We want to add a six-axis industrial robot arm to the catalogue we send to small fabrication shops. They weld short runs and load lathes, and they can't keep people on those jobs. Plan on 500 a year. It needs 2,100 mm reach and 10 kg payload, tool included, with the load's centre up to 100 mm ahead of the tool face and 50 mm off to one side. It should swing at least 140° each way from straight ahead. The three big axes should do 90°/s or better and the three wrist axes 240°/s. I'd like it to come back to a taught point within ±0.1 mm.

It has to work with what we already sell. Our cabinet runs on 220 V and has drives for six motors, 8.2 kW of motor rating in total. Our plinth has four M20 bolts on a 352 mm square. Customers' grippers fit ISO 9409-1-40-4-M6, so that's the tool face. Gripper valves sit on the arm, so bring 7 bar shop air up to them without a loose hose. Shops are dusty: IP40 for the body, IP54 for the wrist.

If the power drops, the arm must hold its pose with the full load at full stretch. After a two-week shutdown it must still know where it is. Keep it under 275 kg so a small shop crane can set it down. I'm aiming for a factory cost of about €8,000 without the cabinet. Processes and suppliers are up to you.

**Design reasoning**

**What full stretch asks of the joints**

1. **Link lengths.** J2, the shoulder, sits 190 mm ahead of the base axis and 505 mm up. The upper arm is 755 mm. The forearm runs 1,140 mm along a line 95 mm above J3, the elbow. Stretched out, the wrist centre is at 190 + 755 + √(1,140² + 95²) = 2,089 mm, and the tool face 112 mm further, at 2,201 mm. Two equal links would put the bulky elbow about 190 mm nearer the machine being loaded.

2. **Load cases.** I estimate 29 kg for the elbow, 19 kg for the forearm and 3 kg for the wrist. With the load 100 mm ahead of the tool face, J3 carries about 310 N m. J2 carries that, plus 61 kg × 9.81 × 0.755 m = 452 N m, plus about 80 N m for the upper arm: 840 N m. J5, the wrist bend, carries 10 × 9.81 × √(0.212² + 0.05²) m plus 2 N m for the wrist itself, or 23 N m.

**Six drives inside 8.2 kW**

3. **Motors and reducers.** Available torque is motor torque × ratio × efficiency (0.8 cycloidal, 0.7 strain wave), or the reducer's rating if lower.

| Axis | Motor | Total ratio | Rated torque | Weight load | Speed |
|---|---|---|---|---|---|
| J1 | 3 kW | 160 | 980 N m | none | 110°/s |
| J2 | 3 kW | 121 | 920 N m | 840 N m | 146°/s |
| J3 | 1.5 kW | 121 | 412 N m | 310 N m | 134°/s |
| J4 | 400 W | 66 | 58 N m | 23 N m | 273°/s |
| J5 | 200 W | 60 | 25 N m | 23 N m | 300°/s |
| J6 | 100 W | 50 | 11 N m | 5 N m | 336°/s |

   The ratings add up to 8.2 kW. The 1.5 kW motor on J2 would give 4.77 × 121 × 0.8 = 462 N m, which is too little. Using J2's reducer on J3 as well would add 8.4 kg at the elbow and 62 N m at J2, most of its reserve.

4. **J3 drive at the elbow.** Its motor and reducer weigh 15 kg and cost J2 15.2 × 9.81 × 0.755 = 113 N m. A parallel linkage would move them to the shoulder, but it adds links and bearings and restricts the elbow's swing. By the estimate above J2 can carry the weight, so I leave out the linkage and any balancer.

5. **One-sided shoulder.** The upper arm hangs beside the turret, and the forearm returns to the plane of the base axis. The 61 kg beyond the upper arm then sits only 50 mm from the middle of J2's reducer: 30 N m sideways. With the arm out level, swinging J1 adds at most its drive's peak of 2,450 N m, against main bearings rated for 2,940 N m. Raised poses can tilt them more and have still to be worked out. A forked turret would need a second bearing bored in line for no gain.

**Getting fourteen lines through turning joints**

6. **Hollow J1.** A motor on the base axis would push the harness outside. I use a hollow reducer and stand the motor 88.5 mm off the axis, with a 22-tooth pinion on a 96-tooth gear. Cables and air tube pass through a 54 mm sleeve. At least 570 mm lies free, so 155° of turn twists it 272° per metre, within torsion cable made for 360°.

7. **Conduit and wrist leads.** The trunk crosses shoulder and elbow in 48 mm conduit and runs inside the upper arm between them. J4's motor sits above its axis and drives by belt, which leaves a 27 mm passage for four wrist leads. Their 940 mm of slack takes 180° at 191° per metre. A 4 mm air tube ends at a fitting in the elbow's side, below two tapped bars for valves.

8. **Wrist.** J5's motor lies across the forearm, 118 mm behind its joint, and drives by belt. In the elbow it would need shafts and bevel gears through J4. At the wrist its 1.3 kg costs J3 only 13 N m. The fork holds the J5 reducer in one cheek and a ball bearing in the other, whose hollow support ring passes J6's leads. J6's motor sits inside the wrist body.

**Metal where it pays**

9. **Iron below, aluminium above.** Base and turret are ductile iron, for stiffness; neither loads J2. Upper arm, elbow, forearm and wrist are A356. J2 has about 80 N m in reserve, equal to 6 kg halfway along the forearm. Iron links with the same walls, 2.6 times as dense, would use more than that.

10. **Hub joints.** Twelve M12 screws hold the arm to J2, each drawn to 55 kN. At a friction of 0.15 they pass 6,400 N m, against a drive peak of 2,690 N m. A bare head would press the aluminium at 55,000 / 111.3 mm² = 494 MPa and crush it, so 6 mm wear-steel plates spread the load. J3's six M14 screws get the same treatment.

11. **Cost against backlash.** The two J1 gears are hobbed and case hardened, and their flanks aren't ground. That saves an operation on each gear. Their 0.16 mm of backlash, at 72 mm radius and behind a 36.75 reduction, is 0.13 mm at full reach when a point is approached from both sides. Programs should approach from one side. If tests disappoint, flank grinding comes first.

**How it is made at 500 a year**

- Six structural castings: sand cast with cores, then machined. Dies for parts this size wouldn't pay back, and billet would mostly become chips. This asks for 1.5° of draft on most walls and 3 mm of stock on most machined faces.
- A356 castings: heat treated to T6 before milling.
- J4 collar, cable sleeves, support ring, driven pulleys and tool flange: turned. The J1 sleeve's seal track is finished to Ra 0.4 µm.
- Brackets, plates and washer plates: laser cut, some bent, so they need no tools of their own.
- J3 motor, elbow rear and wrist covers: injection moulded ABS. One wrist cover shape serves both sides.
- Gaskets and bulkheads: foam, cut on steel-rule dies.
- Bought: motors with brakes and absolute encoders, reducers, belts, bearings, seals, connectors. J1 and J2 share one motor type.

**Assembly and service**

1. Press the bearing onto the centre gear, screw the gear to the J1 reducer, and bolt that under the turret.
2. Set the turret on the base and bolt it from below. Add the cable sleeve and bottom cover.
3. Feed the J1 and J2 leads down the sleeve, then fit the J1 motor and the J2 drive.
4. Hang the upper arm and tighten its hub screws. Lay the trunk and clamp the lower conduit.
5. Build the elbow with the J3 and J4 drives, bolt it on, and clamp the upper conduit.
6. Fit the wrist in the fork. Draw the J5 case screws tight only after the opposite bearing has centred it.
7. Pass the wrist leads through J4, bolt on the forearm and plug in behind the elbow's rear cover.
8. Fit the connector plate and covers, grease, set the zeros with pins and keys, and calibrate.

Either backup cell can be changed while the other keeps the encoder counts.

**Check against the brief**

- Reach 2,100 mm: met at the tool face, 2,201 mm. At the wrist centre it is 2,089 mm, 11 mm short, so the catalogue must say where we measure. Which point you mean is still open; if it's the wrist centre, the forearm must grow by 12 mm.
- Payload 10 kg with its offset: not shown yet. On estimated weights, J2 works at 91% of its motor's rating and J5 at 93% of its reducer's, so long holds should use the brakes. Before release both loads must be worked out again from weighed links; if either joint falls short, the links it carries must get lighter.
- Swing 140°: met, 155° each way.
- Speeds: met, 110°/s at the slowest big axis and 273°/s at the slowest wrist axis.
- Repeatability ±0.1 mm: to be tested.
- Cabinet, 220 V and 8.2 kW: met, with nothing to spare.
- Plinth and tool face: met. The base has four 22 mm holes for M20 on a 352 mm square; the flange has four M6 threads on a 40 mm circle, a 50 mm pilot and a 25 mm recess.
- Air: met as far as the elbow, through 10 bar fittings. A short tube from there to the valves stays outside, but crosses no joint.
- Holding on power loss: met. J2's brake holds 16 × 121 = 1,936 N m, 2.3 times its load; J3's holds 3.1 times, and the wrist axes' 3.5 times or more.
- Position after two weeks: met. One 4 Ah cell at 1 mA lasts about 4,000 hours.
- IP40 and IP54: to be tested.
- Mass under 275 kg: met on an estimate of 230 kg; to be weighed.
- €8,000: not costed. Sand castings, laser-cut plates, unground gear flanks and the shared motor serve it.

Trade-offs I accept only on these terms:

- The controller limits planned moves to 1,950 N m at J2 and 780 N m at J3. By estimate that tilts J1's bearings by 2,400 of their 2,450 N m, and J4's by 570 of 580. An emergency stop can exceed this, and that need is missed so far. Before release, its tilt from full speed must be worked out and kept within the momentary moment the reducer makers allow. Planned moves leave only 2% on both bearings, too little to trust to an estimate: their tilt needs recalculating with real weights, and the torque limits must come down if it is over.
- Stops for full speed: missed. The rubber stops take about 10 J, a slow overrun. A harder hit lands on the casting, and the reducer then needs checking. Before the arm is sold, J1, J2 and J3 need stops with the stroke, as well as the strength, to halt it from full speed with 10 kg at full stretch, as ISO 10218-1 asks, and a test that shows it. The model doesn't have them: the energy at each axis, the stroke, and the load on casting and reducer have still to be worked out. J1 has 15° of swing to spare for this.
- I order the cycloidal reducers to my hole circles, and check the seats against the supplier's drawing before patterns are cut.

design.py (build123d, millimetres) builds the pieces and their assembly, and ends with product, the parts list, where each made piece names the folder of its shop programs. Its other words: bodies: what moves as one, the first standing still; joins: how the copies of a body hold; joints: a tree, each at 0 in the pose drawn; couples: gears, screws, belts and cables; cables: drawn only; order: each copy with the way it comes from, and how far; show: about six seconds of the product at work; stands: false if it is held, hung or bolted down; mounted: what a wall, door or bench holds; yearly: how many are made in a year; spec: the ratings, loads, sizes and flows of such a product; drives: what moves each axis; tools: tool points with their payload; tolerances: datums, sizes and fits that matter, by piece. Part 1 of 5:

FILE: design.py
"""Six-axis industrial robot arm: 2,100 mm reach, 10 kg payload."""

import math
from bisect import bisect
from functools import cache
from itertools import accumulate
from typing import NamedTuple

from build123d import *


# ---------------------------------------------------------------- axes and pose

SHOULDER_X, SHOULDER_Z = 190, 505  # J2 ahead of J1, and above the floor
ARM_L = 755  # J2 to J3
ELBOW_RISE = 95  # J3 to the J4 line
FOREARM_L = 1140  # J3 to the wrist centre, along J4
TOOL_L = 112  # wrist centre to the face of the tool flange
NOSE_X = 223  # J3 to the elbow's front face
J2_POSE, J3_POSE, J5_POSE = 21, 16, 53  # from upper arm upright, forearm level and wrist straight

# Frames of the links: x along the link, z along J2, toward the side that carries the upper arm.
FLOOR = Location()
FLIP = Rot(180, 0, 0)
TO_X, TO_Y = Rot(0, 90, 0), Rot(-90, 0, 0)  # turn z onto x, and onto y
TURRET = Rot(90, 0, 0)
J2 = TURRET * Pos(SHOULDER_X, SHOULDER_Z)
ARM = J2 * Rot(0, 0, 90 + J2_POSE)
J3 = ARM * Pos(ARM_L, 0)
ELBOW = J3 * Rot(0, 0, J3_POSE - 90)
FOREARM = ELBOW * Pos(0, ELBOW_RISE)
J4 = FOREARM * TO_X
J5 = FOREARM * Pos(FOREARM_L, 0)
WRIST = J5 * Rot(0, 0, J5_POSE)
J6 = WRIST * TO_X

DRAFT = 1.5  # castings and mouldings
STOCK = 3  # on cast faces that are machined
LEAD = 0.6  # lead-in of seats and spigots
EDGE_BREAK = 0.3  # on the castings' cut edges that a hand meets
FIT = 0.04  # taken off a spigot's diameter
TIGHT, PUSH = 0.03, 0.02  # a bearing's interference in aluminium, and the play of its other ring
CUT = Mode.SUBTRACT

# ---------------------------------------------------------------- outer sizes

FOOT_PITCH, FOOT_R, FOOT_H, ANCHOR_D = 352, 38, 30, 22
SOLE_Z, SOLE_TOP, SOLE_WAIST = 8, 22, 192
BASE_TOP, BASE_NECK_R, BASE_FLARE_R, BASE_WALL = 188, 130, 184, 17
BASE_SHOULDER, BASE_BLEND = 12, 11  # radii at the top and the foot of the bell
BASE_CEILING, BASE_EYE = 156, 104
BOX_X, BOX_HALF, BOX_TOP, BOX_DRAFT = -254, 92, 158, 1.2
POST_X, POST_HALF, POST_TOP = (-228, -136), 30, 244
POST_CAP = (-214, -157, POST_TOP + 15)  # the step on the post: its ends and its top

DECK_Z, DECK_TOP, DECK_R, BRIM_R = 264, 350, 129, 153  # the turret's disc
RING_R, WEB_Z = 135, (-6, 22)  # its shoulder ring and web
DECK_MOUTH, NOSE_HALF = 200, 52
CHAMBER_HALF, CHAMBER_TOP, CHAMBER_Z, TUNNEL_Y = 69, 428, 62, 388  # its cable chamber
J1_MOTOR_Y, J1_MOTOR_Z = 88.5, 365
BOSS_Z = 302  # the faced end of the bearing boss, 3 above the centre gear
J2_SEAT, J2_MOTOR_Z = 38, -36
J2_STOP_R, J2_STOP_Z, J2_STOPS = 154, 88, ((184, 1), (-65, -1))  # angle of each stop's face, and the side that its block lies on
J2_STOP_TOP, J2_STOP_BACK = 104, (28, 58)  # a stop's back slopes: from its face at the top, and at the web

ARM_PARTING, ARM_BACK, ARM_FACE, ARM_WALL = 128, 116, 210, 12
HUB2_R, HUB2_Z, POCKET2_R, POCKET2_Z = 103, 88, 93, 120
HUB3_R, HUB3_Z, POCKET3_R, POCKET3_Z, SKIRT_R = 85, 114, 76, 142, 97
ARM_FLOOR = ARM_BACK + ARM_WALL + 2
ZERO_PIN_R = 111
J2_LUG_R, J2_LUG_FACES, J2_LUG_END = (140, 171), (-7.5, 21.5), J2_STOP_Z - 14  # the arm's stop lug: radii, angles, underside
ARM_BOLTS = [(131, 8), (131, 34), (613, 9), (613, 35)]  # for the machining fixture; the clamp plates shut them in front and plugs behind
SADDLE_SPOTS = [(112, 21, 90), (671, 16, -90)]  # x, y, and the turn that brings the saddle's back toward the cavity
# x, front edge, rear edge
ARM_EDGES = [(10, -97, 97), (60, -90, 101), (125, -78, 103), (175, -66, 104), (275, -49, 105), (375, -40, 104), (450, -39, 102), (550, -44, 98), (625, -53, 95),
             (690, -67, 89), (745, -78, 80)]

BARREL_R, BARREL_LIP, BARREL_END, BARREL_END_R = 110, 112, -88, 105
ELBOW_SIDE, NOSE_R = 85, 81
BARREL_MOUTH, PORT_MOUTH, WELL_FLOOR = 172, 68, 54
HATCH_N, HATCH_S, HATCH_HALF = 116, (-24, 218), 74  # the rear cover's seat: from J3, along it, across it
HATCH = ELBOW * Rot(0, 0, 50) * TO_Y * Pos(0, 0, HATCH_N)
J3_STOP_R, J3_STOP_Z, J3_LUG_HALF, BUFFER_H = 124, 100, 14, 15  # lug and buffers pass the raw barrel by 4.5
# x, underside, top, half width, fullness
ELBOW_ROWS = [(-125, -30, 240, 89, 4.5), (-20, -30, 251, 91, 4.5), (54, -30, 251, 92, 4), (110, -26, 240, 92, 3.6), (150, -4, 227, 90, 3.2),
              (192, 10, 206, 84.5, 2.7), (212, 12, 203, 83, 2.4)]

ROOT_X, ROOT_SEAT, ROOT_R = 285, 305, 80
ROOT_RIM = 81  # where the root's face ends, in a chamfer that runs out through the cast skin
ROOT_SPIGOT, ROOT_STOCK = (104, 5), 4.5  # it centres the forearm in the collar
CHEEK_R, CHEEK_Z, FORK_DEPTH = 54, 74, 74
FORK_Z = (-40, 37)  # the cheeks' inner faces: the wrist body passes the J5 output with 4 to spare
# x, half height, half width, fullness
FOREARM_ROWS = [(274, 80, 80, 2), (302, 80, 80, 2), (325, 74, 74, 2), (385, 61, 61, 2), (450, 55, 55, 2), (520, 51, 51, 2), (650, 48, 48, 2.1),
                (770, 50, 52, 2.4), (840, 53, 61, 2.9), (900, 57, 68, 3.6), (950, 58, 71, 4.5), (1010, 54, 70, 5)]
WRIST_R, WRIST_HALF, WRIST_NOSE, WRIST_NOSE_HALF = 52, 34, 60, 39
WRIST_CAST, WRIST_MOUTH = WRIST_HALF + 2, 50

# ---------------------------------------------------------------- sketches and solids that many pieces use


def up(z):
    return Pos(0, 0, z)


def seen_from(frame, place):
    """A place in the product, in the coordinates of the piece that stands at frame."""
    return frame.inverse() * place


def polar(r, angle):
    return r * math.cos(math.radians(angle)), r * math.sin(math.radians(angle))


def circle_of(d, count, first=0):
    return [polar(d / 2, first + 360 * k / count) for k in range(count)]


def corners(w, h, x=0, y=0):
    return [(x + i * w / 2, y + j * h / 2) for i, j in ((1, 1), (-1, 1), (-1, -1), (1, -1))]


def outline(*points):
    """A face through points (x, y) or (x, y, corner radius), counter-clockwise."""
    face = Face(Wire.make_polygon([p[:2] for p in points]))
    for x, y, radius in (p for p in points if len(p) > 2 and p[2]):
        face = face.fillet_2d(radius, [face.vertices().sort_by_distance((x, y, 0))[0]])
    return face


def oblong(x0, x1, y0, y1, radius=0):
    return outline((x0, y0, radius), (x1, y0, radius), (x1, y1, radius), (x0, y1, radius))


def disc(d, x=0, y=0):
    return Pos(x, y) * Face(Wire.make_circle(d / 2))


def oval(x0, r0, x1, r1, flank=None):
    """Two round ends on the x axis, joined by tangent arcs of radius flank, or by lines."""
    if flank:
        a, b, gap = flank - r0, flank - r1, x1 - x0
        along = (a * a - b * b + gap * gap) / (2 * gap)
        t0, t1 = (math.degrees(math.acos(c)) for c in (-along / a, (gap - along) / b))
    else:
        t0 = t1 = math.degrees(math.acos((r0 - r1) / (x1 - x0)))
    rear, front = ({s: Vector(x, 0) + polar(r, s * t) for s in (1, -1)} for x, r, t in ((x0, r0, t0), (x1, r1, t1)))
    sides = [Edge.make_tangent_arc(p, polar(1, t), q) if flank else Edge.make_line(p, q)
             for p, t, q in ((rear[-1], 90 - t0, front[-1]), (front[1], 90 + t1, rear[1]))]
    return Face(Wire([sides[0], Edge.make_three_point_arc(front[-1], (x1 + r1, 0), front[1]), sides[1],
                      Edge.make_three_point_arc(rear[1], (x0 - r0, 0), rear[-1])]))


def half_section(*points):
    """Half of a round piece, through points (r, z) or (r, z, corner radius)."""
    return Plane.XZ * outline(*points)


def turned(*points):
    return Solid.revolve(half_section(*points), 360, Axis.Z)


def rod(d, z0, z1, x=0, y=0):
    return Solid.make_cylinder(d / 2, abs(z1 - z0), Plane((x, y, min(z0, z1))))


def prism(face, z0, z1):
    return Solid.extrude(up(z0) * face, (0, 0, z1 - z0))


def tapered(face, z0, z1, draft=DRAFT):
    """The face at z0, drawn to z1 with draft."""
    solid = Solid.extrude_taper(face, (0, 0, abs(z1 - z0)), draft)
    return up(z0) * (solid if z1 > z0 else solid.mirror(Plane.XY))


def parted(face, z0, z1, parting=0):
    """The face on the parting, drawn to both sides with draft."""
    return tapered(face, parting, z0).fuse(tapered(face, parting, z1))


def sharp(part, edges, inside):
    """Those of a part's edges that are sharp inside corners, or sharp outside ones."""

    def wanted(edge):
        middle = edge @ 0.5
        normals = [face.normal_at(middle) for face in part.faces() if edge in face.edges()]
        return len(normals) == 2 and normals[0].dot(normals[1]) < 0.95 and part.is_inside(middle + (normals[0] - normals[1]).normalized() * 0.2) == inside

    return edges.filter_by(wanted)


def blend(builder, solid, radius):
    """Adds a solid to a casting, with a fillet in the inside corners where the two meet."""
    add(solid)
    fillet(sharp(builder.part, builder.edges(Select.NEW), inside=True), radius)


def on_flank(foot, rise, side):
    """A place on a drafted wall that faces +y or -y, so far along the draw from its foot; z out of the wall."""
    return foot * Rot(math.copysign(DRAFT, side * rise), 0, 0) * up(rise) * Rot(-90 * side, 0, 0)


def section(x, y0, y1, z0, z1, n, mid):
    """The outline across x: y0 to y1 wide at height mid, z0 to z1 high. n: 2 an ellipse, 6 nearly square. Both halves have draft."""
    y, half, edges = (y0 + y1) / 2, (y1 - y0) / 2, []
    for high in (z1 - mid, z0 - mid):
        lean = math.tan(math.radians(DRAFT)) * abs(high)
        turns = [k * math.pi / 400 for k in range(401)]
        rise = [abs(math.sin(t)) ** (2 / n) if 0 < k < 400 else 0 for k, t in enumerate(turns)]
        fine = [Vector(x, y + (half - lean * r) * math.copysign(abs(math.cos(t)) ** (2 / n), math.cos(t)), mid + high * r) for t, r in zip(turns, rise)]
        run = [0, *accumulate((b - a).length for a, b in zip(fine, fine[1:]))]
        spots = [(bisect(run, s := run[-1] * k / 12) - 1, s) for k in range(1, 12)]
        points = [fine[0], *(fine[i] + (fine[i + 1] - fine[i]) * ((s - run[i]) / (run[i + 1] - run[i])) for i, s in spots), fine[-1]]
        ways = [Vector(0, -lean, way * high).normalized() * (run[-1] / 12) for way in (1, -1)]
        edges.append(Edge.make_spline(points, ways, parameters=list(range(13)), scale=False))
    return Wire(edges)


def even(rows, count):
    """Rows at even steps of x, on curves that pass through the given ones and never overshoot them."""
    steps = [b[0] - a[0] for a, b in zip(rows, rows[1:])]
    rates = [[(v - u) / h for u, v in zip(a, b)] for a, b, h in zip(rows, rows[1:], steps)]
    slopes = [rates[0], *([2 * p * q / (p + q) if p * q > 0 else 0 for p, q in zip(a, b)] for a, b in zip(rates, rates[1:])), rates[-1]]
    out = []
    for i in range(count):
        s, k = i * sum(steps) / (count - 1), 0
        while k < len(steps) - 1 and s > steps[k]:
            s, k = s - steps[k], k + 1
        t, h = s / steps[k], steps[k]
        out.append([(1 + 2 * t) * (1 - t) ** 2 * a + t * (1 - t) ** 2 * h * p + t * t * (3 - 2 * t) * b + t * t * (t - 1) * h * q
                    for a, b, p, q in zip(rows[k], rows[k + 1], slopes[k], slopes[k + 1])])
    return out


def body(rows, count=16):
    """A smooth solid along x through rows (x, y0, y1, z0, z1, n, mid)."""
    return Solid.make_loft([section(*row) for row in even(rows, count)])


# ---------------------------------------------------------------- the castings' skins, with their machining stock

FEET = corners(FOOT_PITCH, FOOT_PITCH)
UPRIGHT = seen_from(TURRET, FLOOR)
SHOULDER = seen_from(TURRET, J2)


def flare(wall, top):
    """The base's bell, less a wall."""
    foot, neck = BASE_FLARE_R - wall, BASE_NECK_R - wall
    with BuildPart() as bell:
        with BuildSketch(Plane.XZ):
            with BuildLine():
                Polyline((neck, top), (0, top), (0, SOLE_Z), (foot + 1, SOLE_Z), (foot, SOLE_TOP - 1))
                ThreePointArc((foot, SOLE_TOP - 1), (neck + 14, 103), (neck, top))
            make_face()
        revolve(axis=Axis.Z)
    return bell.part


@cache
def base_skin():
    corner = FOOT_PITCH / 2
    with BuildSketch() as sole:
        with BuildLine():
            for turn in (0, 90, 180, 270):
                tip = Vector(corner, corner) + polar(FOOT_R - 3, -12)
                add(Edge.make_three_point_arc((tip.X, -tip.Y), (SOLE_WAIST, 0), tip).rotate(Axis.Z, turn))
                add(Edge.make_line(tip, (tip.Y, tip.X)).rotate(Axis.Z, turn))
        make_face()
    with BuildPart() as box:
        add(tapered(oblong(BOX_X - 5.5, -40, -BOX_HALF, BOX_HALF), SOLE_Z, BOX_TOP, BOX_DRAFT))
        fillet(box.edges().group_by(Axis.Z)[-1].filter_by(Axis.X), 9)
    with BuildPart() as skin:
        add(tapered(sole.face(), SOLE_Z, SOLE_TOP, 5))
        blend(skin, flare(0, BASE_TOP + STOCK), BASE_BLEND)
        fillet(skin.edges().sort_by(Axis.Z)[-1], BASE_SHOULDER)
        blend(skin, box.part, 8)
        for x, y in FEET:
            add(Pos(x, y) * turned((0, -STOCK), (FOOT_R - 0.5, -STOCK), (FOOT_R, SOLE_Z), (FOOT_R - 1, FOOT_H + 2, 4), (0, FOOT_H + 2)))
        with PolarLocations(0, 4, 45):  # ribs from the bell to the feet
            add(tapered(oblong(150, 225, -11, 11), SOLE_TOP - 2, FOOT_H - 1, 20))
        add(tapered(oblong(*POST_X, -POST_HALF, POST_HALF, 6), BOX_TOP - 8, POST_TOP))  # J1 stop post
        add(tapered(oblong(POST_X[0] - 8, -122, -POST_HALF - 16, POST_HALF + 16, 12), BOX_TOP - 2, BOX_TOP + 12, 20))  # its foot
        add(tapered(oblong(*POST_CAP[:2], -25, 25, 4), POST_TOP, POST_CAP[2], 5))
        add(tapered(oblong(-150, -120, -12, 12), BOX_TOP - 8, BASE_TOP - 4, 5))
    return skin.part


def j2_stop(angle, side):
    """The face of a J2 stop, z out of it."""
    return on_flank(J2 * Rot(0, 0, angle) * Pos(J2_STOP_R, -2 * side), J2_STOP_Z, -side)


def j2_stop_block(side):
    """The block behind a J2 stop's face, with the buttress that ties it to ring and web."""
    inner, outer, (top, foot) = J2_STOP_R - 22, J2_STOP_R + 20 + 6 * side, J2_STOP_BACK
    with BuildPart() as block:
        add(parted(outline((inner, -2, 5), (outer, -2, 5), (outer, foot, 5), (inner, foot, 5)), WEB_Z[0] + 1, J2_STOP_TOP))
        add(Plane.YZ * prism(outline((foot, WEB_Z[1]), (foot, J2_STOP_TOP), (top, J2_STOP_TOP)), inner, outer), mode=CUT)
        add(parted(outline((RING_R - 5, 10), (J2_STOP_R, 10), (J2_STOP_R, foot - 7), (RING_R - 17, foot - 7)), WEB_Z[0] + 2, J2_SEAT - 2))
    return block.part if side > 0 else block.part.mirror(Plane.XZ)


@cache
def turret_skin():
    under = DECK_Z - 5.8
    with BuildPart() as skin:
        add(UPRIGHT * turned((0, 250), (BRIM_R, 250), (BRIM_R, 283, 7), (DECK_R, 289, 6), (DECK_R, 360), (0, 360)))
        add(parted(oblong(-200, 200, under, DECK_TOP), -160, 160), mode=Mode.INTERSECT)
        fillet(skin.edges().filter_by(GeomType.LINE, reverse=True).filter_by_position(Axis.Y, DECK_TOP - 5, DECK_TOP), 4)
        blend(skin, parted(outline((-116, 330), (190, 330), (190, 630), (58, 618, 120), (-116, 365, 20)), *WEB_Z), 6)  # web
        add(parted(outline((100, 270), (199, 270), (286, 414), (190, 505), (100, 420)), -28, J2_SEAT - 6))  # neck under the ring
        blend(skin, parted(outline((90, under), (194, under), (209, 284), (209, 374), (90, 374)), -NOSE_HALF, NOSE_HALF), 5)  # nose
        add(tapered(oblong(132, 199, 292, 366, 7), NOSE_HALF + 1, NOSE_HALF - 6, 15), mode=CUT)  # its sunk panel
        add(tapered(oblong(134, 194, 292, 356, 9), -NOSE_HALF - 1, -12, 4), mode=CUT)
        add(SHOULDER * turned((0, J2_MOTOR_Z - STOCK), (92, J2_MOTOR_Z - STOCK), (95, WEB_Z[0], 5), (RING_R - 1, WEB_Z[0], 3), (RING_R, 0),
                              (RING_R - 1, J2_SEAT + STOCK), (0, J2_SEAT + STOCK)))
        add(SHOULDER * turned((0, -46), (51, -46), (48, -6, 4), (22, -6), (21.5, 0), (22.5, 21), (90, 21), (92, 44), (0, 44)), mode=CUT)
        blend(skin, tapered(oblong(-CHAMBER_HALF, CHAMBER_HALF, 335, CHAMBER_TOP, 6), 0, CHAMBER_Z), 5)  # cable chamber
        blend(skin, tapered(oblong(-70, 70, 332, J1_MOTOR_Z + 6), 0, -156), 5)  # J1 motor pad
        for angle, side in J2_STOPS:
            add(SHOULDER * Rot(0, 0, angle) * j2_stop_block(side))
        for x in (-72, 72):  # bosses on the brim, for transport brackets
            add(parted(oblong(x - 14, x + 14, 266, 294, 6), -152, 152))
    return skin.part


def arm_rows(wall):
    return [(x, y0 + wall, y1 - wall, ARM_BACK - 30 + wall, ARM_FACE + 5 - wall, 5, ARM_PARTING) for x, y0, y1 in ARM_EDGES]


def spindle(length, r, sag):
    """A barrel along x, r at its ends and sag fatter in the middle."""
    edges = [Edge.make_three_point_arc((-length / 2, r), (0, r + sag), (length / 2, r)),
             *Wire.make_polygon([(length / 2, r), (length / 2, 0), (-length / 2, 0), (-length / 2, r)], close=False).edges()]
    return Solid.revolve(Face(Wire(edges)), 360, Axis.X)


J3_LUG = J3 * Rot(0, 0, 174) * Pos(J3_STOP_R, 0)


@cache
def arm_skin():
    with BuildPart() as skin:
        add(body(arm_rows(0)))
        add(prism(oblong(-200, 1000, -200, 200), ARM_BACK, ARM_FACE), mode=Mode.INTERSECT)
        blend(skin, parted(disc(2 * HUB2_R), HUB2_Z - STOCK, ARM_FACE, ARM_PARTING), 8)
        blend(skin, tapered(disc(2 * HUB3_R, ARM_L), ARM_PARTING, ARM_FACE), 8)
        add(parted(disc(2 * SKIRT_R, ARM_L), HUB3_Z - STOCK, ARM_PARTING + 3, ARM_PARTING))
        add(parted(Pos(ARM_L, 0) * Rot(0, 0, -90) * oval(80, 16, ZERO_PIN_R, 10), HUB3_Z + 1, ARM_PARTING + 2, ARM_PARTING))  # lug for the zero pin
        (inner, outer), (first, last) = J2_LUG_R, J2_LUG_FACES
        lug = outline(polar(inner, first), polar(outer, first), polar(outer, last), polar(inner, last))  # J2 stop lug
        add(tapered(lug, ARM_BACK + 4, J2_LUG_END).cut(*(tapered(disc(16, *spot), J2_LUG_END - 1, ARM_BACK + 5) for spot in ARM_BOLTS[:2])))
        add(seen_from(ARM, J3_LUG) * tapered(oblong(-12, 13, -J3_LUG_HALF, J3_LUG_HALF), ARM_BACK + 4, J3_STOP_Z - 12))  # J3 stop lug
        lens = Pos(388, 29, ARM_FACE + 61) * spindle(470, 60, 9)  # the long hollow in the face, and the ridge that stands in it
        ridge = Pos(388, 29, ARM_FACE - 13) * spindle(500, 11, 1.5)
        add(lens.cut(ridge), mode=CUT)
    return skin.part


def elbow_rows(wall):
    return [(x, y0 + wall, y1 - wall, wall - half, half - wall, n, 0) for x, y0, y1, half, n in ELBOW_ROWS]


def hatch_outline(inset=0, s0=HATCH_S[0], s1=HATCH_S[1], half=HATCH_HALF, r0=26, r1=58):
    s0, s1, half, r0, r1 = s0 + inset, s1 - inset, half - inset, r0 - inset, r1 - inset
    return outline((s0, -half, r0), (s1, -half, r1), (s1, half, r1), (s0, half, r0))


ELBOW_BARS = ((82, 256), (138, 242))  # x and top of the two bars for the user's valves


@cache
def elbow_skin():
    touch = J3_LUG_HALF + BUFFER_H - 2.5
    with BuildPart() as skin:
        add(body(elbow_rows(0), 14))
        add(Rot(0, 0, 50) * parted(oblong(HATCH_S[0] - 5, 400, -300, HATCH_N - 3), -ELBOW_SIDE, ELBOW_SIDE), mode=Mode.INTERSECT)
        add(parted(oblong(-200, 211, -100, 300), -100, 100), mode=Mode.INTERSECT)
        nose = Pos(0, ELBOW_RISE) * TO_X * rod(2 * NOSE_R, 205, NOSE_X + 10)
        add(nose & parted(oblong(100, NOSE_X + 4.5, -100, 300), -100, 100))
        blend(skin, turned((0, BARREL_END - STOCK), (BARREL_END_R, BARREL_END - STOCK), (BARREL_R, 0), (BARREL_R - 2.5, BARREL_LIP), (0, BARREL_LIP)), 5)
        add(seen_from(ELBOW, HATCH) * prism(hatch_outline(-1), -12, STOCK))
        for x, top in ELBOW_BARS:
            blend(skin, parted(oblong(x - 11, x + 11, 190, top + 1, 3), -48, 48), 5)
        add(Rot(0, 0, -19) * parted(outline((80, touch), (137, touch, 5), (137, touch + 40, 16), (80, touch + 40)), -8, BARREL_LIP))  # J3 stops
        add(Rot(0, 0, 152) * tapered(outline((80, -touch - 40), (136, -touch - 22, 6), (136, -touch - 2, 4), (80, -touch - 2)), HATCH_HALF + 9, BARREL_LIP))
    return skin.part


def cheek_outline(inset=0):
    """The fork and its covers, about J5."""
    return oval(-200, 50 - inset, 0, CHEEK_R - inset, 700 - inset)


# x, middle and half width across, floor, height of the widest line
FLUTE_ROWS = [(300, 34, 25, 46, 84), (385, 30, 23, 41, 66), (520, 26, 21, 37, 55), (650, 25, 21, 35, 52), (750, 27, 22, 39, 56), (870, 33, 22, 66, 78)]
# The round rib between the flutes, from the root's flange to the wrist cover: x, half width, crest
RIB_ROWS = [(296, 21, 79), (325, 20, 76), (385, 18, 65), (450, 16, 58), (520, 15, 54), (650, 14, 51), (770, 15, 55), (840, 18, 64), (900, 21, 71)]
FOREARM_BOSS = (450, 60)


@cache
def forearm_skin():
    flute = Solid.make_loft([section(x, y - half, y + half, floor, mid + 20, 2, mid) for x, y, half, floor, mid in even(FLUTE_ROWS, 10)])
    flute = flute.cut(parted(oblong(200, ROOT_SEAT + 4.5, -200, 200), -120, 120))
    with BuildPart() as skin:
        add(body([(x, -h, h, -w, w, n, 0) for x, h, w, n in FOREARM_ROWS], 28))
        add(parted(oblong(ROOT_X - ROOT_SPIGOT[1] - ROOT_STOCK, 1300, -200, 200), -100, 100), mode=Mode.INTERSECT)
        for pair in (flute, flute.mirror(Plane.XZ)):
            add([pair, pair.mirror(Plane.XY)], mode=CUT)
        blend(skin, Pos(FOREARM_L, 0) * parted(cheek_outline(-2.5), -CHEEK_Z - STOCK, CHEEK_Z + STOCK), 8)
        rib = body([(x, -half, half, 20, crest, 2, 30) for x, half, crest in RIB_ROWS])
        add([rib, rib.mirror(Plane.XY)])
        add(Pos(FOREARM_BOSS[0], 0) * TO_Y * turned((0, 45), (16, 45), (12, FOREARM_BOSS[1], 2), (0, FOREARM_BOSS[1])))
    return skin.part


@cache
def wrist_skin():
    with BuildPart() as skin:
        add(parted(disc(2 * WRIST_R), -WRIST_CAST, WRIST_CAST))
        add(parted(oblong(0, WRIST_NOSE + STOCK, -WRIST_NOSE_HALF, WRIST_NOSE_HALF), -WRIST_CAST, WRIST_CAST))
    return skin.part


# ---------------------------------------------------------------- the covers' skins

COVER_WALL = 3
COVER_FILLET, FLUTE_FILLET = COVER_WALL / 2, 0.8  # between the walls inside, and round the seat of a screw's head
CAP_R, CAP_H = 105, 132  # J3 motor cover
WRIST_COVER_H = 26
REAR_STEP = (117, 65, 21)  # the ledge in each flank of the rear cover: its end along the seat, its wall across, its height


def hood(levels, radius):
    """A solid through rim, knee and crown, rounded at knee and crown."""
    solid = Solid.make_loft([level.outer_wire() for level in levels], ruled=True)
    return solid.fillet(radius, [edge for edge in solid.edges() if any(level.distance_to(edge @ 0.5) < 0.01 for level in levels[1:])])


def wrist_cover_skin(wall=0):
    top = oval(-188, 29 - wall / 2, -3, 40 - wall / 2, 480 - wall / 2)
    levels = [up(-wall) * cheek_outline(wall), up(7 - wall / 2) * cheek_outline(wall + 0.4), up(WRIST_COVER_H - wall) * top]
    return hood(levels, 6 - wall)


def rear_cover_skin(wall=0):
    knee = Pos(0, 0, 22 - wall / 3) * Rot(0, -7, 0) * hatch_outline(wall, -21, 200, 71, 26, 56)
    crown = Pos(0, 0, 42 - wall) * Rot(0, -8, 0) * hatch_outline(wall / 2, 0, 162, 52, 18, 40)
    end, half, high = REAR_STEP[0] + wall, REAR_STEP[1] - wall, REAR_STEP[2] - wall
    step = Plane.YZ * prism(outline((half, high, 2 + wall), (90, high - 4), (90, 80), (half - 3, 80)), -40, 200) & tapered(oblong(-60, end + 2, 0, 120), 80, 0)
    return hood([up(-wall / 3) * hatch_outline(wall), knee, crown], 8 - wall).cut(step, step.mirror(Plane.XZ))


def cap_skin(wall=0):
    return turned((0, -wall), (CAP_R - wall, -wall), (CAP_R - 2.5 - wall, CAP_H - wall, 8 - wall), (0, CAP_H - wall))


# ---------------------------------------------------------------- holes and screws

PITCH = {3: 0.5, 4: 0.7, 5: 0.8, 6: 1, 8: 1.25, 10: 1.5, 12: 1.75, 14: 2}
CLEARANCE = {3: 3.4, 4: 4.5, 5: 5.5, 6: 6.6, 8: 9, 10: 11, 12: 13.5, 14: 15.5}
COUNTERBORE = {3: 6, 4: 8, 5: 10, 6: 11, 12: 22}
# head diameter, head height, key
HEADS = {"ISO4762": {3: (5.5, 3, 2.5), 4: (7, 4, 3), 5: (8.5, 5, 4), 6: (10, 6, 5), 8: (13, 8, 6), 10: (16, 10, 8), 12: (18, 12, 10), 14: (21, 14, 12)},
         "ISO7380": {3: (5.7, 1.65, 2), 4: (7.6, 2.2, 2.5), 6: (10.5, 3.3, 4)}}
MIDDLE = [(0, 0)]
ZERO_PIN, NOTCH_W, NOTCH_RUN = 6, 4, 6
DOWEL_D, DOWEL_L = 8, 20


def xyz(place, *point):
    return [round(v, 3) for v in (place * Pos(*point)).position]


def way(place, *direction):
    return [round(v, 6) for v in (place * Pos(*(direction or (0, 0, 1)))).position - place.position]


class Holes(NamedTuple):
    """A pattern of like holes. at: z = 0 on their face, z out of the metal."""

    kind: str  # drill, tap, ream, sink (flat floor), seat (a fit, with a lead-in) or notch (a slot that runs out along x)
    at: Location
    spots: list
    d: float
    depth: float
    above: float = 0  # metal that stands over the face before it is cut
    fine: float = 0  # pitch, if not coarse
    spare: float = 1.5  # drilled beyond a reamer's end
    fitting: bool = False  # for a plug, buffer, cover or eye bolt, whose place needn't be exact

    @property
    def pitch(self):
        return self.fine or PITCH[self.d]

    @property
    def drilled(self):
        """Diameter and depth of the drill that goes first."""
        if self.kind == "tap":
            return round(self.d - self.pitch + 0.01, 1), self.depth + 3 * self.pitch
        return (round(self.d - 0.2, 1), self.depth + self.spare) if self.kind == "ream" else (self.d, self.depth)

    def solids(self):
        r, (drill, deep) = self.d / 2, self.drilled
        if self.kind == "notch":
            return [self.at * prism(oval(0, r, NOTCH_RUN, r), -self.depth, self.above)]
        mouth = [(r + LEAD, self.above + 0.01), (r + LEAD, 0), (r, -LEAD)] if self.kind == "seat" else [(r, self.above)]
        pilot = [(drill / 2, -self.depth), (drill / 2, -deep)] if deep > self.depth else []
        point = 0 if self.kind in ("sink", "seat") else 0.3 * drill
        tool = turned((0, mouth[0][1]), *mouth, (r, -self.depth), *pilot, (0, -deep - point))
        return [self.at * Pos(spot) * tool for spot in self.spots]

    def threads(self):
        return [{"male": False, "d": self.d, "pitch": self.pitch, "from": xyz(self.at, *spot), "to": xyz(self.at, *spot, -self.depth)}
                for spot in self.spots if self.kind == "tap"]


class Screws(NamedTuple):
    """A pattern of like screws. at: z = 0 on the tapped face, z toward the heads, which bear at z = grip."""

    name: str
    d: int
    length: int
    at: Location
    spots: list
    grip: float
    standard: str = "ISO4762"
    finish: str = "zinc steel"

    @property
    def copies(self):
        return [f"{self.name}-{k + 1}" for k in range(len(self.spots))]

    def tapped(self, frame, depth=None):
        return Holes("tap", seen_from(frame, self.at), self.spots, self.d, depth or math.ceil(self.length - self.grip + 2 * PITCH[self.d]))

    def clear(self, frame):
        return Holes("drill", seen_from(frame, self.at * up(self.grip)), self.spots, CLEARANCE[self.d], self.grip + 0.5)

    def sunk(self, frame, depth):
        return Holes("sink", seen_from(frame, self.at * up(self.grip + depth)), self.spots, COUNTERBORE[self.d], depth)

    def placed(self):
        return [self.at * Pos(*spot, self.grip) * make_screw(self.standard, self.d, self.length) for spot in self.spots]


# ---------------------------------------------------------------- the drives


class Motor(NamedTuple):
    """An AC servo motor: z = 0 on the flange's face, the shaft along +z, the key toward +x, the leads toward -x."""

    name: str
    rating: str
    grams: int
    side: int
    flange: int
    pilot: tuple  # diameter, height
    bolts: tuple  # circle, thread
    ends: tuple  # of stator, brake and encoder, behind the face
    rotor: tuple  # diameter, length
    shaft: tuple  # diameter, length, thread in its end
    key: tuple  # width, height above the shaft, length


LARGE = Motor("Large servo", "3 kW, 9.55 N m, 3000 rpm, with 24 V brake 16 N m", 12500, 130, 12, (110, 6), (145, 8), (158, 197, 245), (66, 110), (22, 45, 6),
              (6, 2.5, 28))
J3_SERVO = Motor("J3 servo", "1.5 kW, 4.77 N m, 3000 rpm, with 24 V brake 8 N m", 5600, 100, 10, (95, 3), (115, 8), (112, 150, 183), (52, 84), (19, 35, 6),
                 (6, 2.5, 20))
J4_SERVO = Motor("J4 servo", "400 W, 1.27 N m, 3000 rpm, with 24 V brake 1.5 N m", 1700, 60, 7, (50, 3), (70, 4), (72, 102, 128), (30, 50), (14, 30, 5),
                 (5, 2, 20))
J5_SERVO = Motor("J5 servo", "200 W, 0.64 N m, 3000 rpm, with 24 V brake 1.5 N m", 1300, 60, 7, (50, 3), (70, 4), (50, 80, 106), (30, 28), (14, 30, 5),
                 (5, 2, 20))
J6_SERVO = Motor("J6 servo", "100 W, 0.32 N m, 3000 rpm, with 24 V brake 0.35 N m", 600, 40, 5, (30, 2.5), (46, 3), (46, 66, 95), (21, 28), (8, 25, 3),
                 (3, 1.2, 10))
MOTORS = (LARGE, J3_SERVO, J4_SERVO, J5_SERVO, J6_SERVO)
POWER_SOCKET, ENCODER_SOCKET = Pos(-89, 0, -133) * Rot(0, -90, 0), Pos(-53, 0, -224) * Rot(0, -90, 0)  # on the large motors
POWER_THREAD, ENCODER_THREAD, PLUG_REACH, PLUG_TAIL = 32, 28, 66, 34  # neither plug fits the other's socket


class Cycloidal(NamedTuple):
    """A two-stage cycloidal reducer with its main bearings: z = 0 on the case's seat, z toward the output face."""

    d: int
    flange: int
    spigot: tuple  # diameter, length
    nose: tuple  # diameter, end
    carrier: tuple  # diameter, output face
    ring: int  # bore of the O-ring in the output face


J1_RV = Cycloidal(260, 53, (206, 10), (206, 70), (184, 81), 66)
J2_RV = Cycloidal(252, 24, (190, 18), (204, 47), (176, 54), 160)
J3_RV = Cycloidal(190, 20, (160, 17), (158, 41), (128, 48), 114)
CORD, GROOVE = 2.5, (3.4, 2)  # the reducers' O-rings; width and depth of their grooves
PORT_RING, COPPER_T = 11, 1  # bore of the O-ring round a grease passage; the sealing ring under an input gear's screw


class StrainWave(NamedTuple):
    """A hollow strain wave unit with its crossed roller bearing: z = 0 under the flange, z toward the output."""

    flange: tuple  # diameter, thickness
    case: tuple  # diameter, depth under the flange
    output: tuple  # diameter, face
    shaft: tuple  # bore, diameter
    hub: tuple  # diameter and depth of the input end


J4_UNIT = StrainWave((147, 11), (115, 32.5), (97, 25), (36, 44), (54, 39.5))
J5_UNIT = StrainWave((95, 8), (74, 25.5), (62, 19), (21, 26), (34, 31.5))
J6_D, J6_SEAT, J6_END, J6_OUT, J6_OUT_D, J6_PILOT = 63, 75, 93, 96, 44, 48
J6_PILOT_L, J6_FLOOR = 6, 68.5  # the case's pilot, and the floor of the grease room under it
THIN_CORD, THIN_GROOVE, J6_RING, J6_RING_Z = 1.5, (2, 1.2), 45, 72  # the wrist's O-rings and their grooves; bore and place of that on the pilot
BELT_PITCH, BELT_W, PULLEY_FACE, PULLEY_HUB, PULLEY_RIM, PITCH_LINE = 3, 9, 10.5, 7.5, 1.2, 0.38
PULLEY_GRIP = 12  # of a driven pulley, under its screws
WAVE_INPUT_THREAD, J4_OUTPUT_THREAD, J5_OUTPUT_THREAD = 4.5, 7.5, 6  # depths, as the units are sold
TOOTH_GROOVE, TOOTH_SINK = 2, 0.25  # HTD 3M: the groove's diameter, and its centre under the tips


class Belt(NamedTuple):
    """Teeth of the motor's pulley, the reducer's pulley and the belt."""

    driver: int
    driven: int
    teeth: int

    @property
    def radii(self):
        return [n * BELT_PITCH / (2 * math.pi) for n in self[:2]]

    @property
    def centres(self):
        r1, r2 = self.radii
        runs = self.teeth * BELT_PITCH - math.pi * (r1 + r2)
        return (runs + math.sqrt(runs**2 - 8 * (r2 - r1) ** 2)) / 4

    @property
    def grooves(self):
        return circle_of(2 * (self.radii[1] - PITCH_LINE - TOOTH_SINK), self.driven, self.teeth % 2 * 180 / self.driven)


J4_BELT, J5_BELT = Belt(50, 66, 100), Belt(35, 42, 117)
MODULE, PINION_TEETH, WHEEL_TEETH, BACKLASH = 1.5, 22, 96, 0.08
J1_RATIO, J2_RATIO, J3_RATIO, WAVE_RATIO = 36.75, 121, 121, 50

# J1: the carrier stands on the base, and the case turns with the turret.
J1_CASE = up(DECK_Z) * FLIP
J1_FOOT = J1_CASE * up(J1_RV.carrier[1])
J1_MOTOR = Pos(0, J1_MOTOR_Y, J1_MOTOR_Z) * FLIP
WHEEL_Z, WHEEL_FACE, WHEEL_BORE, WHEEL_PILOT, WHEEL_SHOULDER = 283, 16, 64, 72, 19
J1_BEARING, J5_BEARING = (80, 100, 10), (60, 78, 10)  # bore, outside, width
J1_WHEEL, WHEEL_SEAT = up(WHEEL_Z), J1_BEARING[0] + 0.02  # m5
WHEEL_BOLTS, WHEEL_FLANGE = 122, 138  # the centre gear's screw circle, where a driver passes its bearing, and the reducer's flange under it
PINION_HUB, PINION_Z, PINION_NECK = 40, (8, 51, 65, 83), 28  # from the motor's face: hub, neck, teeth, end
GEAR_GRIP = PINION_Z[3] - LARGE.shaft[1]  # of the three input gears, from the shaft's end
J1_SLEEVE = (54, 60, 147, 98, 5)  # bore, outside, length, flange, its thickness
J4_SLEEVE = (27, 33, 101, 58, 4)
SLEEVE_NOSE, SLEEVE_TRACK = (56, 6), 133  # the J1 sleeve's lead-in to ISO 6194: tip, length; and where the seal's lip runs, from the flange
SLEEVE_SEAL, LARGE_SEAL, J3_SEAL, J6_SEAL = (60, 80, 8), (40, 62, 7), (30, 47, 7), (8, 22, 7)
STRIKER, STRIKER_D, STRIKER_H = Pos(164, 0, DECK_Z) * FLIP, 48, 52
STRIKER_SHANK = (40, 20)  # it sits in a bore of the turret, which takes the blow off the screw
BUFFER_D = 25
J1_BUFFERS = [on_flank(Pos(-158, side * POST_HALF, BOX_TOP - 8), 76, side) for side in (1, -1)]
J2_BUFFERS = [j2_stop(*stop) for stop in J2_STOPS]
J3_BUFFERS = [on_flank(J3_LUG * Pos(0, side * J3_LUG_HALF, ARM_BACK + 4), J3_STOP_Z - ARM_BACK - 4, side) for side in (1, -1)]

# J2 and J3: the carriers hold the upper arm.
J2_CASE, J2_MOTOR = J2 * up(J2_SEAT), J2 * up(J2_MOTOR_Z) * Rot(0, 0, 90)
J2_CARRIER = ARM * up(J2_SEAT)
J3_SEAT, J3_MOTOR_Z = 70, 22
J3_CASE, J3_MOTOR = ELBOW * up(J3_SEAT), ELBOW * up(J3_MOTOR_Z) * Rot(0, 0, -90)
J3_CARRIER = J3 * up(J3_SEAT)
J2_FACE, J3_FACE = J2_CARRIER * up(J2_RV.carrier[1]), J3_CARRIER * up(J3_RV.carrier[1])
ROW_Y, ROW_L, ROW_W, ROW_Z = 38.5, 58, 29, 136  # the seats of the two rows of J3 hub screws
CLUSTER_R, CLUSTER_Z = 14.5, 118  # and of the three clusters of J2 hub screws
ROW, CLUSTER = [(ROW_L / 2, 37), (0, 40), (-ROW_L / 2, 37)], [polar(70, -16.5), (70, 0), polar(70, 16.5), (49, 0)]
HUB_PLATE_T, HUB_PLATE_PLAY, ROOT_WASHER = 6, 0.5, (8.4, 16, 1.6)  # steel under the heads spreads their load over the aluminium
CLUSTERS, ROWS = [Rot(0, 0, turn) for turn in (0, 120, 240)], [Rot(0, 0, turn) for turn in (0, 180)]

# J4 and J5: belts to strain wave units.
J4_CASE, J4_MOTOR = J4 * up(NOSE_X), J4 * Pos(0, J4_BELT.centres, 155) * Rot(0, 0, -90)
J4_FACE = J4_CASE * up(J4_UNIT.output[1])
J4_PULLEY = J4_CASE * Rot(0, 0, -90) * up(-J4_UNIT.hub[1]) * FLIP
J4_PLATE_T, J5_PLATE_T, SLIDE = 6, 4, 2
J4_TAB_X, J4_TAB_H = -50, 34  # a screw through the front valve bar draws the J4 plate up by this tab
ELBOW_WALL, ELBOW_FRONT = 10, 189
COLLAR_FACE = NOSE_X + J4_UNIT.output[1]
COLLAR_SKIRT, COLLAR_WELL = (150, NOSE_X + 2), (96, 261)  # diameter, and where it starts
COLLAR_LEDGE, COLLAR_RING = ROOT_X - ROOT_SPIGOT[1] - 1, (90, 59, 5)  # the floor of its pilot; the steel ring under its screws: outside, bore, thickness
J5_SEAT, LEDGE_Z, CHEEK_BACK = 43, 63, -57
J5_CASE, J5_OUTPUT = (frame * up(J5_SEAT + J5_UNIT.flange[1]) * FLIP for frame in (J5, WRIST))
J5_MOTOR = J5 * Pos(-J5_BELT.centres, 0, LEDGE_Z)
J5_PULLEY = J5_CASE * up(-J5_UNIT.hub[1]) * FLIP
J4_BELT_AT, J5_BELT_AT = (motor * up(seen_from(motor, pulley * up(PULLEY_FACE / 2)).position.Z)
                          for motor, pulley in ((J4_MOTOR, J4_PULLEY), (J5_MOTOR, J5_PULLEY)))
TAB_X, TAB_W, TAB_H, TENSION_Z = -56, 24, 28, 16
TENSION_BLOCK, BLOCK_SIZE, BLOCK_CORNER = J5_MOTOR * Pos(-69, 0), (14, 40, 22), 2
SUPPORT = WRIST * up(-WRIST_HALF) * FLIP
# The J5 bearing is pressed against a shoulder in the cheek. Its inner ring floats, as the reducer locates the wrist.
SUPPORT_BORE, WRIST_BORE, SUPPORT_D, SUPPORT_Z = 48, 56, 73, (-3, 4, 11, 21.5, 27)  # spigot, flange, bearing, groove, end

# J6: motor, adapter and reducer in line.
ADAPTER, ADAPTER_T, ADAPTER_BOSS, ADAPTER_SPIGOT = J6 * up(WRIST_NOSE), 8, 66, 4
J6_MOTOR = ADAPTER * up(-ADAPTER_SPIGOT) * Rot(0, 0, 180)
TOOL, TOOL_D, TOOL_PILOT, TOOL_RECESS = J6 * up(TOOL_L), 58, (50, 6), (25, 6)  # ISO 9409-1-40-4-M6: pilot 50 h8, recess 25 H7


class Connector(NamedTuple):
    """A heavy-duty bulkhead housing with a frame for snap-in modules."""

    y: int  # on the connector plate
    span: int  # between its screws: 83 is size 10B, 103 size 16B
    count: int  # of modules

    @property
    def at(self):
        return PANEL * Pos(0, self.y, SHEET)

    @property
    def slots(self):
        return [self.at * Pos(SLOT_PITCH * ((self.count - 1) / 2 - k), 0) for k in range(self.count)]


# Connectors, encoder cells and conduits.
SHEET = 4
# The harness is three finished parts (J1, J2, and the trunk for J3 to J6). Each ends in its own modules, which pass slot, sleeve and glands
MAIN, ENCODERS = Connector(18, 103, 4), Connector(-50, 83, 3)  # modules for J1, J4 to J6, J3, J2; and for J1, J3 to J6, J2
SLOT_PITCH, MODULE_SIZE, MODULE_NOSE, MODULE_END = 14.7, (14.6, 34), 32, 14
FRAME_Z, BARB, EARTH_BAR = (-2, 10), 0.5, (15, -8)  # the frame's two faces; its earth terminals: in from the screws, and their face
PANEL_Z, PANEL_SIZE, PANEL_WINDOW = 86, (140, 172), (112, 140)
PANEL = Pos(BOX_X, 0, PANEL_Z) * Rot(0, -90, 0)
TRAY, TRAY_SIZE, TRAY_T = TURRET * Pos(BOX_X, PANEL_Z, -62), (132, 96), SHEET
TRAY_FOOT, TRAY_LEG = (29, 60), (104, 80)  # height and width; the leg anchors the harness
GROMMET, GROMMET_D = Pos(BOX_X + TRAY_SIZE[0], 0, PANEL_Z) * Rot(0, -90, 0), 54
BOARD_SIZE, BOARD_T, BOARD_HOLE, STANDOFF_H = (46, 64), 1.6, 3.2, 6
CELL_PLUGS, BOARD_OUTLETS = [(12, 16), (12, -16)], [(-15, 15), (-15, 0), (-15, -15)]  # one outlet to each encoder module
BOARD = TRAY * Pos(37, -10, STANDOFF_H)
CELL_D, CELL_L, BUNDLE_D = 18.5, 50, 24
CLIP_T, CLIP_REACH, CLIP_POST_H = 1.2, {CELL_D: 17, BUNDLE_D: 20}, 16
CELLS = [TRAY * Pos(93, 0) * Rot(0, 0, turn) * Pos(0, 20) for turn in (0, 180)]
LEAD_CLIP = on_flank(TURRET * Pos(115, 374), -44, 1) * Rot(0, 0, -120) * Pos(0, -CLIP_REACH[BUNDLE_D])  # takes the pull of the J1 and J2 leads
ARM_CLIP_SPOTS = [(240, 28), (540, 28)]
ARM_CLIPS = [ARM * Pos(*spot, ARM_FLOOR + CLIP_POST_H) for spot in ARM_CLIP_SPOTS]
CLIP_POSTS = [at * Pos(0, CLIP_REACH[BUNDLE_D], -CLIP_POST_H) for at in ARM_CLIPS]
# The J5 and J6 leads come through J4 and the bracket's eye with their plugs on, and turn back into sockets that face the rear cover.
# Split grommets, pushed in afterwards, hold them in that eye and in a web of the forearm; 940 mm lie slack between, for the twist of J4
BRACKET, BRACKET_T, BRACKET_LEG = ELBOW * Pos(0, 91, J3_MOTOR_Z - STOCK) * FLIP, 3, (74, 66)
BRACKET_EYE, *WRIST_SOCKETS = (BRACKET * Pos(0, y, z) * Rot(0, -90, 0) for y, z in ((-13, 27), (20, 21), (22, 45), (-17, 62), (8, 64)))  # J5's, then J6's
BRACKET_EYE_D, SOCKET_THREADS, SOCKET_TAIL, SOCKET_NOSE, SOCKET_NUT_T, WRIST_PLUG_END = 27, (16, 12), -17, 12, 3, 44  # threads: power, encoder
FOREARM_EYE, FOREARM_EYE_D, FOREARM_WEB = J5 * Pos(-222, 0, -6) * TO_X, 48, 10  # this grommet also seals the wrist's room
WRIST_LEAD_SPOTS = [(y, z) for z in (3.5, -3.5) for y in (3.5, -3.5)]
UNDERSIDE, BOTTOM_D, BOTTOM_T = up(SOLE_Z) * FLIP, 366, 2  # the cover that shuts the base
LABEL, LABEL_SIZE = Pos(-195, -BOX_HALF, SOLE_Z) * Rot(90 - BOX_DRAFT, 0, 0) * Pos(0, 79), (87, 74)
CONDUIT_D, CONDUIT_BORE, GLAND_D, GLAND_L = 48, 40, 50, 24  # liquid-tight flexible conduit, trade size 1 1/2, and its M50 glands
TURRET_PORT, TURRET_PORT_SIZE = TURRET * Pos(0, TUNNEL_Y, CHAMBER_Z), (130, 66)
ELBOW_PORT, ELBOW_PORT_D = ELBOW * Pos(69, 155, ELBOW_SIDE), 92
SADDLES = [ARM * Pos(x, y, ARM_FACE - ARM_WALL) * Rot(0, 0, turn) for x, y, turn in SADDLE_SPOTS]
SADDLE_SIZE, SADDLE_GRIP = (92, 53, 12), CONDUIT_D - 2  # each saddle squeezes its conduit by 2 against the arm's wall
# Behind each saddle a cast rib crosses the arm. A foam bulkhead on the saddle's back fills its window round the conduit, and shuts the cavity
ARM_WINDOW, ARM_RIB = (104, 56, 16), (2, 9)  # width, height, corner; the rib's faces, from the saddle's back
BULKHEADS, BULKHEAD_T, BULKHEAD_OVER, BULKHEAD_MOUTH = [at * Pos(0, -SADDLE_SIZE[2] / 2) * Rot(90, 0, 0) for at in SADDLES], 10, 2, 16

CLAMP_PLATES, CLAMP_PLATE_SIZE = [ARM * Pos(x, y, ARM_FACE) * Rot(0, 0, 90) for x, y in ((139, 21), (621, 22))], (55, 24, 6)
TRUNK_Y, BAND_Y = -12, 15  # the two bundles in the J1 sleeve
POWER_LEADS, ENCODER_LEADS, EARTH_WIRE, AIR_TUBE = (12, 12, 10, 7, 5, 5), (6, 6, 5, 5, 5, 5), 3.5, 4  # diameters, J1 to J6
# Where they end in their connector: the module, and the place across it
POWER_ENDS, ENCODER_ENDS = [(0, 6), (3, 6), (2, 0), (1, -9), (1, 0), (1, 8)], [(0, 0), (2, 0), (1, -6), (1, 12), (1, 0), (1, 6)]
BATTERY_END = -12
# The trunk: the J3 power lead, and round it J4's, the upper arm's earth wire, the air tube and the six thin leads of J3 to J6
TRUNK_RING, TRUNK_TURN, TRUNK_SIZES = (19, 9), 80, (*POWER_LEADS[2:4], EARTH_WIRE, AIR_TUBE, *POWER_LEADS[4:], *ENCODER_LEADS[2:])
TRUNK_SPOTS = MIDDLE + circle_of(*TRUNK_RING, TRUNK_TURN)
BAND = [(-7, POWER_LEADS[0]), (-17.5, ENCODER_LEADS[0]), (7, POWER_LEADS[1]), (17.5, ENCODER_LEADS[1])]  # x and diameter
# The J1 and J2 leads leave the turret through a split grommet; its slot passes a module beside three leads
BAND_EXIT, BAND_SLOT = Pos(0, BAND_Y, J1_MOTOR_Z), (70, 17, 10)
AIR_PORTS = [PANEL * Pos(41, 54, SHEET), ELBOW * Pos(100, 112, 2 - ELBOW_SIDE) * FLIP]  # the tool's air line
# Grease plugs, with the depth of their drillings: J1, J2 and J3 have one on each side of the reducer.
# J1 is filled from the turret and drains through its carrier and the base; the turret's second plug lets the air out.
J1_DRAIN, DRAIN_Z = J1_FOOT * Pos(0, -72) * FLIP, 170
BASE_PLUGS = [(Pos(0, BASE_NECK_R - 2, DRAIN_Z) * TO_Y, 62)]
TURRET_PLUGS = [(Pos(0, 2 - DECK_R, 319) * TURRET, 34), (Pos(0, DECK_R - 2, 319) * TO_Y, 17), (J2 * Pos(0, 79, J2_MOTOR_Z) * FLIP, 56)]
ARM_PLUGS = [(ARM * Pos(11, 24, POCKET2_Z - 2), 28), (J3 * Pos(-45, 2, POCKET3_Z - 2), 24)]
ELBOW_PLUGS = [(ELBOW * Pos(0, -68, J3_MOTOR_Z + 1) * FLIP, 30)]
# J4's inlet and outlet are tubes that screw into the reducer's own ports
J4_PORTS, PORT_TUBE = [FOREARM * Pos(200, 0) * side * up(NOSE_R) for side in (FLOOR, FLIP)], (14, 25, 6)  # diameter, length, thread
# J6 is filled through the middle of the tool flange
J6_FILL, J6_VENT_R, J6_VENT_Z = TOOL * up(-TOOL_RECESS[1]), 16, 64.5
J6_VENT, TAPER_PLUG = J6 * Pos(-WRIST_HALF, 0, J6_VENT_Z) * Rot(0, -90, 0), (8, 1, 8)  # DIN 906: thread, pitch, length

J1_FOOT_SCREWS = Screws("J1 carrier screw", 12, 45, J1_FOOT, circle_of(144, 9, 10), 25)
J1_CASE_SCREWS = Screws("J1 case screw", 10, 70, J1_CASE, circle_of(238, 14, 90), J1_RV.flange)
J1_SLEEVE_SCREWS = Screws("J1 sleeve screw", 5, 12, J1_FOOT, circle_of(86, 4, 45), J1_SLEEVE[4])
WHEEL_SCREWS = Screws("Centre gear screw, thread lock", 5, 16, J1_WHEEL, circle_of(WHEEL_BOLTS, 6), 10)
PINION_SCREW = Screws("J1 pinion screw, thread lock", 6, 50, J1_MOTOR * up(LARGE.shaft[1]), MIDDLE, GEAR_GRIP + COPPER_T)
STRIKER_SCREW = Screws("Striker screw, thread lock", 12, 90, STRIKER * up(-STRIKER_SHANK[1]), MIDDLE, STRIKER_H + STRIKER_SHANK[1])
J2_CASE_SCREWS = Screws("J2 case screw", 10, 45, J2_CASE, circle_of(228, 12), J2_RV.flange)
J2_HUB_SCREWS = Screws("J2 hub screw", 12, 50, J2_FACE, [tuple(xyz(turn, *spot)[:2]) for turn in CLUSTERS for spot in CLUSTER], 26 + HUB_PLATE_T)
J2_GEAR_SCREW = Screws("J2 input screw, thread lock", 6, 50, J2_MOTOR * up(LARGE.shaft[1]), MIDDLE, GEAR_GRIP + COPPER_T)
J3_CASE_SCREWS = Screws("J3 case screw", 8, 35, J3_CASE, circle_of(175, 16, 11.25), J3_RV.flange)
J3_HUB_SCREWS = Screws("J3 hub screw", 14, 45, J3_FACE, [tuple(xyz(turn, *spot)[:2]) for turn in ROWS for spot in ROW], 18 + HUB_PLATE_T)
J3_GEAR_SCREW = Screws("J3 input screw, thread lock", 6, 50, J3_MOTOR * up(J3_SERVO.shaft[1]), MIDDLE, GEAR_GRIP + COPPER_T)
J4_CASE_SCREWS = Screws("J4 case screw", 5, 20, J4_CASE, circle_of(132, 12, 15), J4_UNIT.flange[1])
J4_PULLEY_SCREWS = Screws("J4 pulley screw, thread lock", 4, 16, J4_PULLEY, circle_of(45, 6), PULLEY_GRIP)
J4_PLATE_SCREWS = Screws("J4 plate screw", 5, 16, J4_MOTOR * up(J4_PLATE_T) * FLIP, corners(28, 88), J4_PLATE_T)
J4_TENSION_SCREW = Screws("J4 tension screw, thread lock", 5, 40, FOREARM * Pos(ELBOW_BARS[1][0], J4_BELT.centres - J4_TAB_X) * TO_Y, MIDDLE, 30)
COLLAR_SCREWS = Screws("Collar screw, thread lock", 5, 25, J4_FACE, circle_of(72, 12), COLLAR_WELL[1] - COLLAR_FACE + COLLAR_RING[2])
J4_SLEEVE_SCREWS = Screws("J4 sleeve screw", 4, 12, J4 * up(COLLAR_WELL[1]), circle_of(47, 3, 15), J4_SLEEVE[4])
ROOT_SCREWS = Screws("Forearm screw", 8, 35, J4 * up(ROOT_X), corners(112, 65), ROOT_SEAT - ROOT_X + ROOT_WASHER[2])
ROOT_DOWEL = (0, 64)  # clocks the forearm
J5_CASE_SCREWS = Screws("J5 case screw, thread lock", 3, 14, J5 * up(J5_SEAT), circle_of(84, 12, 15), J5_UNIT.flange[1])
J5_PULLEY_SCREWS = Screws("J5 pulley screw, thread lock", 3, 16, J5_PULLEY, circle_of(27.5, 6), PULLEY_GRIP)
J5_PLATE_SCREWS = Screws("J5 plate screw", 4, 12, J5_MOTOR, corners(36, 75), J5_PLATE_T)
BLOCK_SCREWS = Screws("Tension block screw", 4, 30, TENSION_BLOCK, [(0, 13), (0, -13)], BLOCK_SIZE[2])
TENSION_SCREW = Screws("Belt tension screw, thread lock", 4, 25, J5_MOTOR * Pos(TAB_X, 0, TENSION_Z) * Rot(0, -90, 0), MIDDLE, 20)
WRIST_SCREWS = Screws("Wrist screw, thread lock", 4, 10, J5_OUTPUT * up(J5_UNIT.output[1]), circle_of(46, 8, 22.5), 6)
SUPPORT_SCREWS = Screws("Support ring screw, thread lock", 3, 10, SUPPORT, circle_of(67, 6, 30), 4)
ADAPTER_SCREWS = Screws("Adapter screw", 4, 20, ADAPTER, corners(52, 62), ADAPTER_T)
J6_CASE_SCREWS = Screws("J6 case screw", 3, 20, J6 * up(J6_SEAT), circle_of(55, 8, 22.5), 14)
J6_GEAR_SCREW = Screws("J6 input screw, thread lock", 3, 10, J6_MOTOR * up(J6_SERVO.shaft[1]), MIDDLE, 3)
TOOL_SCREWS = Screws("Tool flange screw, thread lock", 3, 16, J6 * up(J6_OUT), circle_of(36, 8, 22.5), 10)
J1_MOTOR_SCREWS, J2_MOTOR_SCREWS, J3_MOTOR_SCREWS, J4_MOTOR_SCREWS, J5_MOTOR_SCREWS, J6_MOTOR_SCREWS = (
    Screws(f"J{axis} motor screw", motor.bolts[1], length, at * FLIP, circle_of(motor.bolts[0], 4, 45), motor.flange)
    for axis, motor, at, length in ((1, LARGE, J1_MOTOR, 30), (2, LARGE, J2_MOTOR, 30), (3, J3_SERVO, J3_MOTOR, 25), (4, J4_SERVO, J4_MOTOR, 12),
                                    (5, J5_SERVO, J5_MOTOR, 12), (6, J6_SERVO, J6_MOTOR, 10)))
PANEL_SCREWS = Screws("Connector plate screw", 5, 12, PANEL, corners(122, 156), SHEET)
CONNECTOR_SCREWS = Screws("Connector screw", 4, 8, PANEL * up(SHEET),
                          [spot for housing in (MAIN, ENCODERS) for spot in corners(housing.span, 32, 0, housing.y)], 4)
TRAY_SCREWS = Screws("Tray screw", 4, 8, PANEL, [(20, 51), (-20, 51)], SHEET)
BOARD_SCREWS = Screws("Board screw", 3, 6, BOARD, corners(38, 56), BOARD_T)
CLIP_SCREWS = Screws("Cell clip screw", 4, 8, TRAY * Pos(93, 0), [(0, side * (20 + CLIP_REACH[CELL_D])) for side in (1, -1)], 2 * CLIP_T)
LEAD_CLIP_SCREW = Screws("Lead clip screw", 4, 8, LEAD_CLIP, [(0, CLIP_REACH[BUNDLE_D])], 2 * CLIP_T)
ARM_CLIP_SCREWS = Screws("Arm clip screw", 4, 8, ARM * up(ARM_FLOOR + CLIP_POST_H), [(x, y + CLIP_REACH[BUNDLE_D]) for x, y in ARM_CLIP_SPOTS], 2 * CLIP_T)
ARM_POST_SCREWS = Screws("Arm post screw, thread lock", 4, 20, ARM * up(ARM_FLOOR) * FLIP, [(x, -y) for x, y in ARM_CLIP_SCREWS.spots], ARM_FLOOR - ARM_BACK,
                         "ISO7380")
BRACKET_SCREWS = Screws("Plug bracket screw, thread lock", 4, 12, BRACKET, [(29, 21), (46, 32)], BRACKET_T)
BASE_EARTH = Screws("Base earth screw", 4, 8, Pos(-93, 0, BASE_CEILING) * FLIP * Rot(0, 0, 90), MIDDLE, 1.6)
ARM_EARTH = Screws("Arm earth screw", 4, 10, CLAMP_PLATES[0] * up(ARM_FLOOR - ARM_FACE) * Rot(0, 0, -90), MIDDLE, BASE_EARTH.grip)
BOTTOM_SCREWS = Screws("Bottom cover screw, thread lock", 4, 8, UNDERSIDE, circle_of(352, 4, 45), BOTTOM_T, "ISO7380")
LABEL_SCREWS = Screws("Rating plate screw", 4, 6, LABEL, corners(74, 61), 1, "ISO7380")
TURRET_PORT_SCREWS = Screws("Turret port screw", 4, 12, TURRET_PORT, corners(116, 52), SHEET, "ISO7380")
